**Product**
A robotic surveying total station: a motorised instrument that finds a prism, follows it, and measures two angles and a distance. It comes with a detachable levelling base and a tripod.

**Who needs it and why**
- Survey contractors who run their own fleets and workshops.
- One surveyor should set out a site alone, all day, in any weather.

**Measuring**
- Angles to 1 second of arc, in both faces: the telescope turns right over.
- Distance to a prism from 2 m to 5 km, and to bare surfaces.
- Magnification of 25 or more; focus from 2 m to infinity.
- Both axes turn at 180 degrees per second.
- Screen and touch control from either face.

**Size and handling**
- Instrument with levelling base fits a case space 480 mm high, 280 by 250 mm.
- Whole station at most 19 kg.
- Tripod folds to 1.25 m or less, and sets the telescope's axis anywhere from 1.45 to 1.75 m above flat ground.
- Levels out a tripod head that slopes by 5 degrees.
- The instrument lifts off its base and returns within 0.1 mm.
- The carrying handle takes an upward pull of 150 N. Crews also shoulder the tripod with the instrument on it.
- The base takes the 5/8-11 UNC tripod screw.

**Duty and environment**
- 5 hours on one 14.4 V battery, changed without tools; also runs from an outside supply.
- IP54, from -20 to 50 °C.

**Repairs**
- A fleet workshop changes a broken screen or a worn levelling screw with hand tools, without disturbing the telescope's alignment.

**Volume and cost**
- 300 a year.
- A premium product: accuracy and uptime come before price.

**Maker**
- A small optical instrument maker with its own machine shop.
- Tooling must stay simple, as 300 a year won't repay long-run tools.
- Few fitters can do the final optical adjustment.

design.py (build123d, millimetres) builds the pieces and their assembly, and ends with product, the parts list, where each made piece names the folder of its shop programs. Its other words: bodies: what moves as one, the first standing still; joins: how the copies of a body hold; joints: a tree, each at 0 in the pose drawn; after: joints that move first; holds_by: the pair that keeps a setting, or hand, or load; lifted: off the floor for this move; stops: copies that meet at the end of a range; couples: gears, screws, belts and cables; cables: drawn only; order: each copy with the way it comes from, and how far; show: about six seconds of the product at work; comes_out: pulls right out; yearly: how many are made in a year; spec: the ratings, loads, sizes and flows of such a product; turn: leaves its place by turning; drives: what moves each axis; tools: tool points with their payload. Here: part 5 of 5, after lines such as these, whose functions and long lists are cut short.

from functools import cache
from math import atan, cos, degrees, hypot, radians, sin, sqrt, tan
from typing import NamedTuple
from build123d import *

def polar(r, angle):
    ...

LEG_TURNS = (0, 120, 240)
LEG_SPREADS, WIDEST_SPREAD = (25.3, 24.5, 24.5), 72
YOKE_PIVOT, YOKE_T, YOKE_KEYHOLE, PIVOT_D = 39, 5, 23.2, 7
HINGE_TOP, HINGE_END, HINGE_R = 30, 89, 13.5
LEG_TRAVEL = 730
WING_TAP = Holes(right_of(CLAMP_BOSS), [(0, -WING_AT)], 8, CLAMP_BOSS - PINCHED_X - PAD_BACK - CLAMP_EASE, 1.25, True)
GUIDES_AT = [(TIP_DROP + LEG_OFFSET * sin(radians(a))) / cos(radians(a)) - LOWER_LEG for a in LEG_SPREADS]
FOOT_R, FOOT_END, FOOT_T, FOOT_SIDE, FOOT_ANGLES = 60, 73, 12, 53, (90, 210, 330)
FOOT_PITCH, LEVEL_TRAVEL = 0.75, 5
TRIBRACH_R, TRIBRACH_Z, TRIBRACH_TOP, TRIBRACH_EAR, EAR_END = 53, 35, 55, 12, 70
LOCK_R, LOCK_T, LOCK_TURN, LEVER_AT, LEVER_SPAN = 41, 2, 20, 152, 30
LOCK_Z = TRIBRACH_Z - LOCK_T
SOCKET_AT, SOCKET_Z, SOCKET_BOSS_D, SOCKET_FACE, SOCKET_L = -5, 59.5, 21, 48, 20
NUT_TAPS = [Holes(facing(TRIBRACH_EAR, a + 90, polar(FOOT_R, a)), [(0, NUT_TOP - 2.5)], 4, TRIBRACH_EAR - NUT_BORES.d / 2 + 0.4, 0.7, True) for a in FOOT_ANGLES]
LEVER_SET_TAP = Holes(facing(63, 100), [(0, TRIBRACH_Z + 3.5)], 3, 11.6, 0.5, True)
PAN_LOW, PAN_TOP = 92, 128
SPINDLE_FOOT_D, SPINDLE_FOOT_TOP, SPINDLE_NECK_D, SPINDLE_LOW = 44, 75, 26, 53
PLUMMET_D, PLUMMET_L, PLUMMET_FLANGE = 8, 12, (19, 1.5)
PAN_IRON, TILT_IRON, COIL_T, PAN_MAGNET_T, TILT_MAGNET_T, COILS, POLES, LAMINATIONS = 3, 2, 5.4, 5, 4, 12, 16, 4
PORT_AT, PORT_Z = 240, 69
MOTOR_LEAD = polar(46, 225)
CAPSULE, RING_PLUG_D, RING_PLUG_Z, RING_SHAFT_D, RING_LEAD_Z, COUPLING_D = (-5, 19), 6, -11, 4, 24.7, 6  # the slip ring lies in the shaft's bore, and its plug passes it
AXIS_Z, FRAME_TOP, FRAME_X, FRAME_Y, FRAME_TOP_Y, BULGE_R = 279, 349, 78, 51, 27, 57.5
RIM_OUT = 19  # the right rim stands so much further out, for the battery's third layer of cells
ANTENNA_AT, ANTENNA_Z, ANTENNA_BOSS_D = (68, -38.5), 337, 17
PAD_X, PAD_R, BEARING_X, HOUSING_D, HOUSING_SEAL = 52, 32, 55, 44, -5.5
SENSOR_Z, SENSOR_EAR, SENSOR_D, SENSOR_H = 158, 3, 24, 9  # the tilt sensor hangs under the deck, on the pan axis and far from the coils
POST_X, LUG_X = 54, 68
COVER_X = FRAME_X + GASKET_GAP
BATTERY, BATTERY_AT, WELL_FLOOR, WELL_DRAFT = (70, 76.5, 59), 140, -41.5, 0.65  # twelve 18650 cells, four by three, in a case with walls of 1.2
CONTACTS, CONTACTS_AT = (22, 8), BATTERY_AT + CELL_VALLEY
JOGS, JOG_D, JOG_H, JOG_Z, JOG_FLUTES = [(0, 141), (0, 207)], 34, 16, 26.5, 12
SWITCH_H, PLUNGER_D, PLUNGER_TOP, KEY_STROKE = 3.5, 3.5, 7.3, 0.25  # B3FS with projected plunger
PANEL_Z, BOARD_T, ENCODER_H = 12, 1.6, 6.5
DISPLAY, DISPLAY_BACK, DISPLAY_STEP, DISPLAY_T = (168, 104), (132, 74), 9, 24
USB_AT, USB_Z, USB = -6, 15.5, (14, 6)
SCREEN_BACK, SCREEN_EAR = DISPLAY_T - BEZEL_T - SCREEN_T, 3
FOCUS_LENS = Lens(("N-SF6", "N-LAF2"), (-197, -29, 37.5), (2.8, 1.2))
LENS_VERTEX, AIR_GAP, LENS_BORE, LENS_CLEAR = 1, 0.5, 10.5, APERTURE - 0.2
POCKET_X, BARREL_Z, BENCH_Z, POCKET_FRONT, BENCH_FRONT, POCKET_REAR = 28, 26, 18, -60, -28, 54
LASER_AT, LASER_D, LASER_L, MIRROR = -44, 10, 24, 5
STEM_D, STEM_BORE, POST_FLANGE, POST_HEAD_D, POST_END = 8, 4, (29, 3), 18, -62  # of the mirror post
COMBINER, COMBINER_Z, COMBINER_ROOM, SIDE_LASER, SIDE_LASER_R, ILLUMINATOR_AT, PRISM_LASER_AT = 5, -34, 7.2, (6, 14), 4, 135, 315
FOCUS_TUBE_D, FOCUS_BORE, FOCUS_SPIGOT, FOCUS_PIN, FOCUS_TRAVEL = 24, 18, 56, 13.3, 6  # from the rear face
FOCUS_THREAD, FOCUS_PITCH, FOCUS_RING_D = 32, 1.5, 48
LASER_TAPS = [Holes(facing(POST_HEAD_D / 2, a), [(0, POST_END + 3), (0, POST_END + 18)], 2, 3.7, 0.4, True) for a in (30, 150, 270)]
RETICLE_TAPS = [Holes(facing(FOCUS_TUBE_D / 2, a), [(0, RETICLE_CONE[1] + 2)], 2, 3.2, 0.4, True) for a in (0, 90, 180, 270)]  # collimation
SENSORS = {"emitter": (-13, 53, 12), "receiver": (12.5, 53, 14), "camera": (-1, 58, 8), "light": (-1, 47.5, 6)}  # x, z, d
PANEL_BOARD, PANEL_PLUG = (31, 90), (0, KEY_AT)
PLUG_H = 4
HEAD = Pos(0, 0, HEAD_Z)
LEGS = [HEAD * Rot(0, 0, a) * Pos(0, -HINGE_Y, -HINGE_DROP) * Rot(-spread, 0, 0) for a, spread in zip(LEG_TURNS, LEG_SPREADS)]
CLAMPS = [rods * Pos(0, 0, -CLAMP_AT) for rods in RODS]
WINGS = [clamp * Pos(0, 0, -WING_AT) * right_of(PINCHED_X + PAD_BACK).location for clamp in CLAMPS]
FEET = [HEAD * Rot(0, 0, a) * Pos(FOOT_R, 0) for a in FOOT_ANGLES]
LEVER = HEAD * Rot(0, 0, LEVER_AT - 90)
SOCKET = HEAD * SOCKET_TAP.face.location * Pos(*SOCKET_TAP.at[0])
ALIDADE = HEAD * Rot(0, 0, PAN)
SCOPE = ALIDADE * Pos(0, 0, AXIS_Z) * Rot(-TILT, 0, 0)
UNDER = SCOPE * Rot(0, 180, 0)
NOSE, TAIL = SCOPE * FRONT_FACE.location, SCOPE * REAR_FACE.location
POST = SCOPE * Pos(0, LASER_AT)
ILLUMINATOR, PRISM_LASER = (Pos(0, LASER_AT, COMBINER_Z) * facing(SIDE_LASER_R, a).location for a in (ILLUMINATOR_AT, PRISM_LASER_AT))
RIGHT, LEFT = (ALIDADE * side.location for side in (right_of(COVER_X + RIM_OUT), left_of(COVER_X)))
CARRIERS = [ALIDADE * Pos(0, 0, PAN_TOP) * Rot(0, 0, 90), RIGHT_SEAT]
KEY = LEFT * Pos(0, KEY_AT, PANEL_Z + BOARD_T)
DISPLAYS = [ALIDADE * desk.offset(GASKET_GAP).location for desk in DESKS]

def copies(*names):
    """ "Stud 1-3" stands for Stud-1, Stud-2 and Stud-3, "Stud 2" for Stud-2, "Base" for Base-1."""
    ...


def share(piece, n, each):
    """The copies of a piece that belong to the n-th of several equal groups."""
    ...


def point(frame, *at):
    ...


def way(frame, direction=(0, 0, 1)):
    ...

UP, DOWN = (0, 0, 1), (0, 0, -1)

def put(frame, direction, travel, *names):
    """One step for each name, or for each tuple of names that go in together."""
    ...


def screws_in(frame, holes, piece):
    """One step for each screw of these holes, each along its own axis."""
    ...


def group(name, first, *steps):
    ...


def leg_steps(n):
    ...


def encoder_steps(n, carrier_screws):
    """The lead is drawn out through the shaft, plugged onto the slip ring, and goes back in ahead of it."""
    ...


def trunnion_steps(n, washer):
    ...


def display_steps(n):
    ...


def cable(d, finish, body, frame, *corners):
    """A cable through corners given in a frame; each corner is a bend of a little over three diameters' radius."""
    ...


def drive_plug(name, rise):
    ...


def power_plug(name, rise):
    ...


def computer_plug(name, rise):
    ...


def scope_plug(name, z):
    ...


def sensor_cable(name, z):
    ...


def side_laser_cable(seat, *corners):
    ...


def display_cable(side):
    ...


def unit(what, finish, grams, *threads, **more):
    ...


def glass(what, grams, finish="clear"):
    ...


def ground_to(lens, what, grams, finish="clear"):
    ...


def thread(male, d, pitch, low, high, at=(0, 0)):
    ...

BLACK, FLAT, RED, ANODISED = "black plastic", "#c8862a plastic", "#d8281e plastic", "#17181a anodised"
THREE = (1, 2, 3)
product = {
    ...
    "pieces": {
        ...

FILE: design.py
        "Beam splitter": glass("cross dichroic prism (X-cube) 25: 650 to 790 nm to one side, 850 nm to the other, the rest straight on", 39),
        "Beam combiner": glass("cross dichroic prism (X-cube) 5: 780 nm from one side, 850 nm from the other, 658 nm straight on", 0.3),
        "Focus lens": ground_to(FOCUS_LENS, "focusing doublet 15 x 4, focal length -45.5", 3),
        "Erecting prism": glass("mounted Schmidt-Pechan erecting prism 13 x 10, glass path 34", 4),
        "Reticle": glass("reticle 13 x 1.5", 0.5),
        "Eyepiece": unit("eyepiece with dioptre ring, focal length 10, M14 x 0.75", BLACK, 15, thread(True, 14, 0.75, -3.5, 0)),
        "Search window": glass("coated window glass 45 x 24 x 1", 3, "#14123c glass"),
        "Sight lens": glass("collimator sight lens 6 x 6", 0.5, "white plastic"),
        "Centring camera": unit("prism centring camera with 850 nm filter, reducing lens and strobe output, 5 V 0.8 W", BLACK, 45),
        "Distance meter": unit("shielded phase distance meter module with two laser outputs, 5 V 2.5 W", "aluminium", 140),
        "Laser": unit("collimated laser module 10 x 24, 3 mm beam, 658 nm, to measure and point, 5 V 0.2 W", "brass", 9),
        "Illuminator": unit("laser module 6 x 14, 850 nm, 1.5 mm beam that spreads 1.5 degrees, 5 V 0.1 W", "brass", 2),
        "Prism laser": unit("laser module 6 x 14, 780 nm, 1.5 mm beam that spreads 8 mrad, 5 V 0.1 W", "brass", 2),
        "Search emitter": unit("fan laser module 12, 905 nm, 5 V 0.5 W", "brass", 11),
        "Search receiver": unit("photodiode receiver module 14, 5 V 0.1 W", BLACK, 9),
        "Overview camera": unit("barrel camera module 8, 5 V 0.5 W", BLACK, 3),
        "Guide light": unit("guide light LED module 6, 5 V 0.2 W", "aluminium", 2),
    },
    "bodies": {
        "stand": copies("Tripod head"),  # with the centre screw eased, the yoke swings and the foot plate slides for centring
        **{f"leg {n}": copies(*(f"{p} {n}" for p in ("Leg hinge", "Fixed rod", "Clamping rod", "Leg clamp", "Clamp pad")), *(share(p, n, 2) for p in ("Hinge pin", "Rod screw", "Clamp screw"))) for n in THREE},
        **{f"bar {n}": copies(*(f"{p} {n}" for p in ("Sliding bar", "Guide cap", "Guide screw", "Bar stop", "Shoe", "Point")), *(share(p, n, 2) for p in ("Shoe bolt", "Shoe washer", "Shoe nut"))) for n in THREE},
        **{f"wing {n}": copies(f"Wing screw {n}") for n in THREE},
        **{f"footscrew {n}": copies(*(f"{p} {n}" for p in ("Footscrew", "Footscrew knob", "Stop washer", "Stop screw"))) for n in THREE},
        "base": copies("Tribrach body", "Footscrew nut 1-3", "Nut screw 1-3", "Footscrew cap 1-3", "Circular level", "Level cushion", "Level screw 1-3",
                       "Stop pin", "Wave washer", "Lock retainer", "Base", "Pan seal", "Stud 1-3", "Socket housing", "Socket",
                       "Spindle", "Spindle screw 1-3", "Laser plummet", "Plummet seal", "Plummet screw 1-3", "Pan rotor", "Pan rotor screw 1-3", "Pan magnets", "Pan bearing inner 1-2", "Inner spacer",
                       "Circle hub", "Code disc", "Shaft screw 1-3", "Shaft dowel", "Slip ring", "Slip ring screw"),
        "lock": copies("Lock ring", "Lock lever", "Lever screw 1-2", "Transport screw"),
        "alidade": copies("Frame", "Pan hub", "Bearing sleeve", "Sleeve screw 1-4", "Grommet", "Hub screw 1-6",
                          "Pan stator", "Pan return plate", "Pan plate screw 1-4", "Pan bearing outer 1-2", "Outer spacer", "Tilt sensor", "Sensor screw 1-2",
                          "Head carrier 1-2", "Carrier screw 1-4", "Read head 1-8", "Read head screw 1-16", "Bridge standoff 1-4", "Bridge 1-2", "Bridge screw 1-4", "Slip ring shaft 1-2", "Ring coupling 1-2",
                          "Bearing housing 1-2", "Housing seal 1-2", "Preload washer", "Bearing shim", "Tilt bearing outer 1-2", "Housing screw 1-8", "Tilt return plate 1-4", "Tilt stator",
                          "Jog seal 1-2", "Drive board", "Power board", "Computer", "Board screw 1-12",
                          "Side gasket 1-2", "Battery cover", "Knob cover", "Sealing washer 1-12", "Cover screw 1-12", "Battery contacts", "Battery", "Door gasket", "Battery door", "Battery pad 1-2", "Door latch 1-2",
                          "Panel board", "Panel screw 1-4", "Jog encoder 1-2", "Trigger switch", "Rating plate", "Display gasket 1-2", "Display housing 1-2", "Display screw 1-8",
                          "Display bezel 1-2", "Touchscreen 1-2", "Screen washer 1-4", "Screen screw 1-4", "USB socket 1-2", "USB screw 1-2", "Vent 1-2",
                          "Handle", "Handle cover", "Handle screw 1-2", "Handle dowel 1-2", "Antenna base", "Antenna socket", "Antenna"),
        **{f"jog knob {n}": copies(f"Jog knob {n}", f"Jog shaft {n}", f"Knob screw {n}") for n in (1, 2)},
        "telescope": copies("Telescope body", "Trunnion 1-2", "Trunnion screw 1-8", "Trunnion dowel 1-2", "Tilt bearing inner 1-2", "Tilt rotor", "Tilt magnets", "Circle hub 2", "Code disc 2",
                            "Trunnion seal 1-2", "Shaft screw 4-9", "Shaft dowel 2-3", "Slip ring 2", "Slip ring screw 2",
                            "Lens cell", "Cell seal", "Focus shim", "Objective doublet", "Lens spacer", "Objective", "Lens ring", "Beam tube", "Beam window",
                            "Mirror post", "Coupling mirror", "Beam combiner", "Illuminator", "Prism laser", "Post screw 1-2", "Post dowel", "Laser screw 1-6",
                            "Beam splitter", "Focus tube", "Tube screw 1-3", "Slide plunger 1-2", "Reticle cell", "Reticle screw 1-4",
                            "Erecting prism", "Reticle", "Reticle cover", "Eyepiece", "Centring camera", "Distance meter", "Module screw 1-4", "Laser", "Sensor bracket", "Balance weight", "Bracket screw 1-2",
                            "Trim weight", "Weight screw 1-2", "Search emitter", "Search receiver", "Overview camera", "Guide light", "Standoff 1-4", "Telescope board", "Board screw 13-16",
                            "Hood gasket 1-2", "Upper hood", "Lower hood", "Hood screw 1-8", "Search window", "Sight", "Sight lens", "Sight screw 1-2"),
        "trigger": copies("Trigger key", "Switch plunger"),
        "focus ring": copies("Focus ring"),
        "focus slide": copies("Focus slide", "Focus lens", "Focus nut", "Focus pin"),
    },
    # Metal threads are put together with thread locker, and clamped flanges and screw heads that face the weather with sealant
    # The latches are welded on by ultrasound; lifted by the fingernails, they free door and battery. The bezels are bonded with stretch-release tape, as on a tablet
    "joins": [
        ["Trigger switch-1", "Panel board-1", "solder"],
        *([f"Hinge pin-{k}", f"Leg hinge-{(k + 1) // 2}", "press"] for k in range(1, 7)),
        *([f"{a}-{n}", b.format(n), how] for n in THREE for a, b, how in (
            ("Footscrew knob", "Footscrew-{}", "press"), ("Footscrew cap", "Tribrach body-1", "press"), ("Fixed rod", "Leg hinge-{}", "glue"), ("Clamping rod", "Leg hinge-{}", "glue"),
            ("Clamp pad", "Clamping rod-{}", "glue"), ("Vee block", "Foot plate-1", "glue"))),
        *([f"{a}-{n}", b.format(n), how] for n in (1, 2) for a, b, how in (
            ("Trunnion dowel", "Telescope body-1", "press"), ("Handle dowel", "Frame-1", "press"), ("Ring coupling", "Bridge-{}", "press"), ("Slip ring shaft", "Ring coupling-{}", "press"),
            ("Jog encoder", "Panel board-1", "solder"),
            ("Code disc", "Circle hub-{}", "glue"), ("Touchscreen", "Display bezel-{}", "glue"), ("Display bezel", "Display housing-{}", "glue"),
            ("USB socket", "Display housing-{}", "glue"), ("Vent", "Display housing-{}", "glue"),
            ("Battery pad", "Battery door-1", "glue"), ("Door latch", "Battery door-1", "weld"), ("Door latch", "Battery cover-1", "snap"))),
        *([*copies(a, b), "press"] for a, b in (("Trigger key", "Switch plunger"), ("Stop pin", "Tribrach body"), ("Grommet", "Pan hub"), ("Focus pin", "Focus nut"), ("Focus pin", "Focus slide"),
                                                ("Post dowel", "Telescope body"), ("Shaft dowel 1", "Spindle"), ("Shaft dowel 2", "Trunnion 1"), ("Shaft dowel 3", "Trunnion 2"))),
        *([f"Tilt return plate-{k}", f"Tilt return plate-{k + 1}", "glue"] for k in range(1, LAMINATIONS)),
        *([*copies(a, b), "glue"] for a, b in (
            ("Antenna socket", "Antenna base"), ("Pan magnets", "Pan rotor"), ("Pan stator", "Pan return plate"), ("Tilt magnets", "Tilt rotor"),
            ("Tilt stator", "Tilt return plate 4"), ("Battery contacts", "Battery cover"), ("Door gasket", "Battery cover"), ("Rating plate", "Knob cover"), ("Handle cover", "Handle"),
            ("Coupling mirror", "Mirror post"), ("Beam tube", "Objective"), ("Beam window", "Beam tube"), ("Beam splitter", "Telescope body"), ("Focus lens", "Focus slide"), ("Erecting prism", "Reticle"),
            ("Reticle", "Reticle cell"), ("Search emitter", "Sensor bracket"), ("Search receiver", "Sensor bracket"), ("Overview camera", "Sensor bracket"),
            ("Guide light", "Sensor bracket"), ("Search window", "Upper hood"), ("Sight lens", "Sight"), ("Objective", "Lens cell"),
            ("Pan seal", "Base"), ("Beam combiner", "Mirror post"), ("Illuminator", "Mirror post"), ("Prism laser", "Mirror post"))),
    ],
    "joints": [
        *({"name": f"spread {n}", "type": "hinge", "on": "stand", "moves": f"leg {n}", "at": point(leg), "axis": way(leg, (-1, 0, 0)), "range": [-spread, WIDEST_SPREAD - spread],
           "holds_by": [f"Hinge bush-{2 * n}", f"Hinge pin-{2 * n}"], "lifted": True} for n, leg, spread in zip(THREE, LEGS, LEG_SPREADS)),
        *({"name": f"clamp {n}", "type": "screw", "on": f"leg {n}", "moves": f"wing {n}", "at": point(at), "axis": way(at), "pitch": WING_TAP.pitch, "range": [0, 13 * 360], "comes_out": True} for n, at in zip(THREE, WINGS)),
        *({"name": f"extend {n}", "type": "slide", "on": f"leg {n}", "moves": f"bar {n}", "at": point(clamp), "axis": way(clamp, DOWN), "range": [HINGE_END - at, HINGE_END + LEG_TRAVEL - at],
           "after": {f"clamp {n}": 360}, "holds_by": [f"Clamping rod-{n}", f"Sliding bar-{n}"], "lifted": True} for n, clamp, at in zip(THREE, CLAMPS, GUIDES_AT)),
        *({"name": f"footscrew {n}", "type": "hinge", "on": "stand", "moves": f"footscrew {n}", "at": point(foot, 0, 0, FOOT_T), "axis": UP} for n, foot in zip(THREE, FEET)),
        {"name": "level", "type": "slide", "on": "stand", "moves": "base", "at": point(HEAD, 0, 0, TRIBRACH_Z), "axis": UP, "range": [-LEVEL_TRAVEL, LEVEL_TRAVEL],
         "holds_by": ["Footscrew-1", "Footscrew nut-1"]},
        {"name": "lock", "type": "hinge", "on": "base", "moves": "lock", "at": point(HEAD, 0, 0, LOCK_Z), "axis": UP, "range": [0, LOCK_TURN],
         "holds_by": ["Wave washer-1", "Lock ring-1"]},  # shut, the keyholes also wedge on the studs
        {"name": "pan", "type": "hinge", "on": "base", "moves": "alidade", "at": point(HEAD, 0, 0, PAN_LOW), "axis": UP},
        {"name": "tilt", "type": "hinge", "on": "alidade", "moves": "telescope", "at": point(SCOPE), "axis": way(SCOPE, (-1, 0, 0))},
        *({"name": f"jog {n}", "type": "hinge", "on": "alidade", "moves": f"jog knob {n}", "at": point(LEFT, *at, JOG_Z), "axis": way(LEFT)} for n, at in zip((1, 2), JOGS)),
        {"name": "trigger", "type": "slide", "on": "alidade", "moves": "trigger", "at": point(KEY, 0, 0, SWITCH_H), "axis": way(KEY, DOWN), "range": [0, KEY_STROKE]},
        {"name": "focus ring", "type": "hinge", "on": "telescope", "moves": "focus ring", "at": point(TAIL), "axis": way(TAIL), "range": [s * 360 * FOCUS_TRAVEL / FOCUS_PITCH for s in (-1, 1)]},
        {"name": "focus", "type": "slide", "on": "telescope", "moves": "focus slide", "at": point(TAIL), "axis": way(TAIL), "range": [-FOCUS_TRAVEL, FOCUS_TRAVEL]},
    ],
    "couples": [
        {"follows": "focus", "drive": "focus ring", "ratio": -FOCUS_PITCH / 360, "between": ["Focus nut-1", "Focus ring-1"]},
        *({"follows": f"footscrew {n}", "drive": "level", "ratio": -360 / FOOT_PITCH, "between": [f"Footscrew-{n}", f"Footscrew nut-{n}"]} for n in THREE),
    ],
    "stops": [
        *({"joint": f"extend {n}", "at": HINGE_END + out - at, "between": [f"{a}-{n}", f"{b}-{n}"]} for n, at in zip(THREE, GUIDES_AT)
          for out, a, b in ((0, "Guide cap", "Leg hinge"), (LEG_TRAVEL, "Bar stop", "Leg clamp"))),
        {"joint": "level", "at": -LEVEL_TRAVEL, "between": ["Tribrach body-1", "Footscrew knob-1"]},
        {"joint": "level", "at": LEVEL_TRAVEL, "between": ["Footscrew nut-1", "Stop washer-1"]},
        *({"joint": "lock", "at": at, "between": ["Lock ring-1", piece]} for at, piece in ((0, "Stud-1"), (LOCK_TURN, "Stop pin-1"))),
        *({"joint": "focus", "at": at, "between": ["Focus pin-1", "Focus tube-1"]} for at in (-FOCUS_TRAVEL, FOCUS_TRAVEL)),
    ],
    # The tilt axis drags about 14 N mm: bearings under 175 N of spring and magnets 4, return plate 3, greased gaps 5, slip ring 2.
    "drives": [
        {"joint": "pan", "by": ["Pan magnets-1", "Pan stator-1"], "rated": 0.25, "peak": 0.6, "speed": 180, "brake": False},
        {"joint": "tilt", "by": ["Tilt stator-1", "Tilt magnets-1"], "rated": 0.08, "peak": 0.15, "speed": 180, "brake": False},
    ],
    "tools": [{"on": "Objective-1", "at": point(NOSE, 0, 0, LENS_VERTEX), "payload_kg": 0}],
    # Rails: 14.4 V, 4.1 A peak, from the battery or the base socket, each through a 5 A fuse and a one-way switch on the power board.
    #   5 V, 3 A from its converter: telescope, tilt read heads and plummet. 5 V, 3 A on the drive board: computer, screens, pan read heads and tilt sensor.
    #   3.3 V, 0.2 A from regulators on the drive and telescope boards.
    #   The sense cable brings both supplies' voltages and the pack's thermistor to the controller, which shows the charge and shuts the computer down in time.
    # Pan motor (2 A peak) and tilt motor (1 A peak): one DRV8313 bridge of 2.5 A each on the drive board, three wires each. There are no brakes and no fan.
    #   Each bridge has a shunt, whose comparator ends the pulse of that axis's own timer, and a fault line and an enable line of its own.
    # The four read heads of each axis have an RS-485 pair of their own: pan straight to the drive board, tilt through the power board and the sense cable.
    # Tilt sensor and telescope share a third pair. Telescope: 5 V, that pair and the camera's cross the tilt slip ring. Socket and plummet cross the pan slip ring.
    #   On both rings five ways carry the supply and five its return, 5 A.
    #   The distance meter drives laser and prism laser, and the centring camera the illuminator, 5 V and 40 mA at most, by two cores each.
    # Jog encoders and trigger key: seven cores from panel board to drive board. The key also switches both converters on; the controller holds them on until shut-down.
    # The instrument has no stop button: on a fault or a stall the controller puts that axis's bridge to sleep.
    # Each cable is a bundle that holds its own return
    "cables": [
        cable(1.6, RED, "base", HEAD, (*polar(44, SOCKET_AT - 90), SOCKET_Z), (*polar(37, SOCKET_AT - 90), SOCKET_Z), (*polar(29, PORT_AT), PORT_Z), (*polar(1, PORT_AT), PORT_Z),
              (*polar(1, PORT_AT), PAN_TOP + RING_PLUG_Z)),  # socket
        cable(1.2, BLACK, "base", HEAD, (0, 1.5, SPINDLE_LOW + PLUMMET_L), (0, 1.5, PAN_TOP + RING_PLUG_Z)),  # plummet
        cable(2, RED, "alidade", ALIDADE, *((x, y, PAN_TOP + RING_LEAD_Z) for x, y in ((RING_SHAFT_D / 2, 0), (35, 0), (51, 42.5))), (51, 42.5, 186), (68, 42.5, 186), *power_plug("pan ring", 14)),
        cable(2, RED, "alidade", ALIDADE, (COVER_X + RIM_OUT + WELL_FLOOR - 3.4, 13.5, CONTACTS_AT), (51, 25, CONTACTS_AT), (51, 40, CONTACTS_AT), (51, 40, 203), (70, 40, 203), *power_plug("battery", 16)),
        cable(3, BLACK, "alidade", ALIDADE, *reversed(power_plug("link", 16)), (70, -43, 190), (51, -43, 190), (51, -43, 104), (38, -60, 104), (-42, -60, 104), (-60, -22, 104), (-84, -22, 104), *drive_plug("link", 16)),
        cable(1.6, BLACK, "alidade", ALIDADE, *reversed(power_plug("sense", 13)), (67, -39.6, 186.5), (52.5, -39.6, 186.5), (52.5, -39.6, 109), (30, -50, 109), (-40, -50, 109), (-58, -30, 109),
              (-80, -30, 109), *drive_plug("sense", 12)),
        cable(2, RED, "alidade", ALIDADE, (*MOTOR_LEAD, PAN_LOW - PAN_IRON), (*MOTOR_LEAD, 110), (-63, -12, 110), (-82, -4, 110), *drive_plug("pan motor", 14)),
        cable(2, RED, "alidade", ALIDADE, (-58.5, 22, 236.5), (-58.5, 22, 227), (-82, 22, 227), *drive_plug("tilt motor", 14)),
        cable(1.6, BLACK, "alidade", ALIDADE, (-SENSOR_D / 2, 0, 160), (-25, 0, 160), (-62, 24, 160), (-62, 24, 106), (-82, 24, 106), *drive_plug("tilt sensor", 14)),
        *(cable(0.5, FLAT, "alidade", carrier * Rot(0, 0, a), (21.2, 32.5, 8), (15, 38.7, 8), (-15, 38.7, 8), (-21.2, 32.5, 8))  # from read head to read head
          for carrier, gaps in zip(CARRIERS, ((90, 180, 270), (0, 90, 270))) for a in gaps),
        cable(0.5, FLAT, "alidade", ALIDADE, (-32.5, 21.2, 136), (-43.7, 10, 136), (-62, 10, 136), (-62, 10, 111), (-80, 10, 111), *drive_plug("pan heads", 12)),
        cable(0.5, FLAT, "alidade", ALIDADE, (63, -21.2, 246.5), (63, -10, 235.3), *power_plug("tilt heads", 9)),
        cable(2, BLACK, "alidade", ALIDADE, *((BEARING_X + RING_LEAD_Z, y, z) for y, z in ((RING_SHAFT_D / 2, AXIS_Z), (24, AXIS_Z), (24, 240))), *power_plug("tilt ring", BEARING_X + RING_LEAD_Z - POST_X)),
        cable(2, BLACK, "alidade", ALIDADE, *computer_plug("drive board", 28), *drive_plug("computer", 14)),
        cable(2, BLACK, "alidade", ALIDADE, (PLUG_H - COVER_X - PANEL_Z, *PANEL_PLUG), (-80.5, *PANEL_PLUG), (-80.5, 0, 140), (-80.5, -22, 140), *drive_plug("panel", 12.5)),  # its loop lets the cover come off
        *(display_cable(side) for side in (1, -1)),
        *(cable(0.5, FLAT, "alidade", display, (DISPLAY[0] / 2 - 7.8, USB_AT, USB_Z), (64, USB_AT, USB_Z), (64, USB_AT, SCREEN_BACK)) for display in DISPLAYS),
        cable(1.2, BLACK, "alidade", ALIDADE, *computer_plug("antenna", 10.5), (-64.5, -8, 151), (-42, -51, 151), (42, -51, 151), (50.5, -37, 151), (50.5, -37, 260), (50.5, -47, 285), (50.5, -47, 299),
              (68, -47, 299), (*ANTENNA_AT, 308), (*ANTENNA_AT, ANTENNA_Z - 8)),  # antenna
        cable(2, BLACK, "telescope", SCOPE, (BEARING_X + RING_PLUG_Z, 0, 0), (23, 0, 0), (23, -15, 22), (21.5, -15, 62), *scope_plug("ring", 62)),
        cable(1.2, BLACK, "telescope", SCOPE, (-22, 24, -BENCH_Z), (-22, 24, 30), (-29.5, 24, 40), (-29.5, 24, 56), *scope_plug("meter", 56)),
        cable(1.2, BLACK, "telescope", SCOPE, (-16.5, -4, 30), (-22, -4, 30), (-29.5, 10, 40), (-29.5, 10, 56), *scope_plug("centring", 56)),
        cable(1.2, RED, "telescope", SCOPE, (0, LASER_AT, POST_END - 1), (0, LASER_AT, POST_END - 6), (0, -18, POST_END - 6), (0, -18, -62)),  # laser to distance meter
        side_laser_cable(PRISM_LASER, (15.5, -59.5, -44), (15.5, -25, -44)),  # to the distance meter
        side_laser_cable(ILLUMINATOR, (-26.5, -28.5, COMBINER_Z), (-26.5, -12, -28), (-26.5, -12, 24), (-16.5, -12, 24)),  # to the centring camera
        *(sensor_cable(name, 55) for name in SENSORS),
    ],
    "order": [
        {"put": ["Tripod head-1"]},
        *(step for n in THREE for step in leg_steps(n) + put(HEAD, DOWN, 30, f"@leg {n}")),
        *({"put": [f"Hinge cap-{n}"], "path": [[0, 0, -7], [*polar(35, 90 + angle), 0]]} for n, angle in zip(THREE, LEG_TURNS)),
        *group("yoke", "Yoke", [{"put": ["Centre screw-1"], "path": [[0, YOKE_KEYHOLE, 0], [0, 0, -40]]}]),
        *put(HEAD, DOWN, 35, "Hinge screw 1-3", "@yoke", "Yoke screw"),
        *group("instrument", "Frame",
               put(HEAD, DOWN, 100, "Tilt sensor", "Sensor screw 1-2"),
               group("pan axis", "Pan hub", put(HEAD, UP, 40, "Bearing sleeve", "Sleeve screw 1-4"),
                     put(HEAD, DOWN, 60, ("Pan bearing inner 2", "Pan bearing outer 2"), "Outer spacer", "Inner spacer", ("Pan bearing inner 1", "Pan bearing outer 1"),
                         "Pan return plate", "Pan plate screw 1-4", "Pan stator"),
                     group("spindle", "Spindle", put(HEAD, UP, 80, "Shaft dowel 1", "Pan rotor", "Pan rotor screw 1-3", "Pan magnets"), put(HEAD, DOWN, 20, "Plummet seal", "Laser plummet", "Plummet screw 1-3")),
                     put(HEAD, DOWN, 80, "@spindle"), put(HEAD, UP, 50, "Grommet"), encoder_steps(1, "Carrier screw 1-4")),
               put(HEAD, DOWN, 100, "@pan axis", "Hub screw 1-6"),
               group("base", "Base", put(HEAD, UP, 15, "Pan seal"), put(HEAD, DOWN, 15, "Stud 1-3"), put(SOCKET, UP, 40, "Socket housing", "Socket")),
               put(HEAD, DOWN, 35, "@base", "Spindle screw 1-3"),

               group("telescope", "Telescope body",
                     group("lens", "Objective", put(NOSE, UP, 35, "Beam tube", "Beam window")),
                     group("objective", "Lens cell", put(NOSE, UP, 40, "Objective doublet", "Lens spacer", "@lens", "Lens ring"), put(NOSE, DOWN, 30, "Focus shim", "Cell seal")), put(NOSE, UP, 40, "@objective"),
                     group("reticle", "Reticle cell", put(TAIL, DOWN, 10, "Reticle", "Erecting prism")),
                     group("focus", "Focus tube", put(TAIL, DOWN, 95, "@reticle", "Focus slide", "Focus lens"), put(TAIL, UP, 30, "Focus nut"), put(TAIL, (1, 0, 0), 25, "Focus pin"),
                           screws_in(TAIL, RETICLE_TAPS, "Reticle screw")),
                     put(TAIL, UP, 65, "@focus", "Tube screw 1-3", "Focus ring", "Eyepiece", "Reticle cover"),
                     put(SCOPE, UP, 60, "Slide plunger 1-2", "Beam splitter", "Standoff 1-4", "Centring camera", "Module screw 1-2", "Sensor bracket", "Balance weight", "Bracket screw 1-2"),
                     put(NOSE, DOWN, 25, ("Search emitter", "Search receiver", "Overview camera", "Guide light")),
                     put(SCOPE, UP, 60, "Trim weight", "Weight screw 1-2", "Telescope board", "Board screw 13-16"),
                     group("transmitter", "Mirror post", put(SCOPE, UP, 10, "Coupling mirror"), put(UNDER, UP, 35, "Beam combiner", "Laser"), screws_in(POST, LASER_TAPS, "Laser screw"),
                           put(SCOPE * ILLUMINATOR, UP, 15, "Illuminator"), put(SCOPE * PRISM_LASER, UP, 15, "Prism laser")),
                     put(UNDER, UP, 60, "Post dowel", "@transmitter", "Post screw 1-2", "Distance meter", "Module screw 3-4", "Hood gasket 2", "Lower hood", "Hood screw 5-8",
                         "Sight", "Sight screw 1-2"), put(NOSE, UP, 15, "Sight lens")),
               put(HEAD, UP, 180, "@telescope"), trunnion_steps(1, "Preload washer"), trunnion_steps(2, "Bearing shim"), encoder_steps(2, "Housing screw 1-4"),
               group("upper hood", "Upper hood", put(NOSE, UP, 15, "Search window")),
               put(SCOPE, UP, 70, "Hood gasket 1", "@upper hood", "Hood screw 1-4"),  # once the slip ring's lead is plugged in under it
               group("tilt rotor", "Tilt rotor", put(LEFT, DOWN, 20, "Tilt magnets")),
               group("return stack", "Tilt return plate 1", put(LEFT, UP, 10, "Tilt return plate 2", "Tilt return plate 3", "Tilt return plate 4", "Tilt stator")),
               put(LEFT, UP, 50, "@return stack", "Housing screw 5-8", "@tilt rotor", "Shaft screw 7-9", "Computer", "Board screw 5-8"),
               put(HEAD, UP, 30, "Antenna base", "Antenna socket"), display_steps(1), display_steps(2),  # their leads are laid while both uprights are open
               put(LEFT, UP, 50, "Drive board", "Board screw 9-12"),
               group("knob cover", "Knob cover",
                     group("panel", "Panel board", put(LEFT, UP, 10, ("Jog encoder 1", "Jog shaft 1"), ("Jog encoder 2", "Jog shaft 2"), ("Trigger switch", "Switch plunger"), "Trigger key"),
                           put(LEFT, UP, 25, "Jog seal 1-2")),
                     put(LEFT, DOWN, 45, "@panel", "Panel screw 1-4"), put(LEFT, UP, 20, "Jog knob 1-2", "Rating plate"), put(HEAD, DOWN, 18, "Knob screw 1-2")),
               put(LEFT, UP, 40, "Side gasket 2", "@knob cover", "Sealing washer 7-12", "Cover screw 7-12"),
               group("battery cover", "Battery cover", put(RIGHT, DOWN, 10, "Battery contacts"), put(RIGHT, UP, 20, "Door gasket")),
               put(RIGHT, UP, 70, "Power board", "Board screw 1-4", "Side gasket 1", "@battery cover", "Sealing washer 1-6", "Cover screw 1-6", "Battery"),
               group("door", "Battery door", put(RIGHT, UP, 30, "Door latch 1-2"), put(RIGHT, DOWN, 15, "Battery pad 1-2")), put(RIGHT, UP, 35, "@door"),
               put(HEAD, UP, 30, "Antenna", "Handle dowel 1-2", "Handle"),
               [{"put": [f"Handle screw-{n}"], "path": [[0, 0, 21], way(ALIDADE, (side * 40, 0, 0))]} for n, side in ((1, -1), (2, 1))], put(HEAD, UP, 100, "Handle cover"),
               group("upper plate", "Tribrach body", put(HEAD, DOWN, 25, "Stop pin"), put(HEAD, UP, 30, "Level cushion", "Circular level", "Footscrew cap 1-3"), put(HEAD, DOWN, 25, "Level screw 1-3")),
               put(HEAD, DOWN, 40, "@upper plate"),
               [{"put": ["Lock ring-1"], "turn": {"at": point(HEAD), "axis": UP, "angle": LOCK_TURN}, "from": DOWN, "travel": 15}],
               put(HEAD, DOWN, 25, "Wave washer", "Lock retainer"), put(LEVER, (0, 1, 0), 30, "Lock lever"), put(HEAD, DOWN, 15, "Lever screw 1-2"),
               put(LEVER * LEVER_SET_TAP.face.location, UP, 15, "Transport screw"),
               group("lower plate", "Foot plate", put(HEAD, UP, 20, "Vee block 1-3"),
                     *(group(f"foot {n}", f"Footscrew {n}", put(HEAD, UP, 40, f"Footscrew knob {n}")) for n in THREE),
                     group("footscrews", "Keeper plate", *(put(foot, (1, 0, 0), 30, f"@foot {n}") for n, foot in zip(THREE, FEET))),
                     put(HEAD, UP, 50, "@footscrews", "Keeper disc", "Keeper screw 1-3"), *(put(foot, (1, 0, 0), 40, f"Lift stop {n}") for n, foot in zip(THREE, FEET)),
                     put(HEAD, UP, 50, "Lift stop screw 1-6", "Footscrew nut 1-3", "Stop washer 1-3", "Stop screw 1-3")),
               put(HEAD, DOWN, 40, "@lower plate"),  # a nut has one pitch inside and out, so each is run up its footscrew into its ear
               screws_in(HEAD, NUT_TAPS, "Nut screw")),
        *put(HEAD, UP, 50, "@instrument"),
    ],
    "show": [
        {"move": {"pan": 360}, "seconds": 2.2},
        {"move": {"pan": 400, "tilt": -15, "focus ring": 300}, "seconds": 0.8},
        {"move": {"pan": 385, "tilt": 10, "jog 1": 180, "jog 2": -180}, "seconds": 0.8},
        {"move": {"pan": 205, "tilt": 148}, "seconds": 1.4},
        {"move": {"pan": 0, "tilt": 0}, "seconds": 1.4},
    ],
    "spec": {"grams": 9700 + 6500, "volts": 14.4, "watts": 16, "run_hours": 5, "ip": 54,  # the tripod's 6500 is an estimate
             "loads": [{"on": "Handle-1", "newtons": 150, "way": UP}]},
}
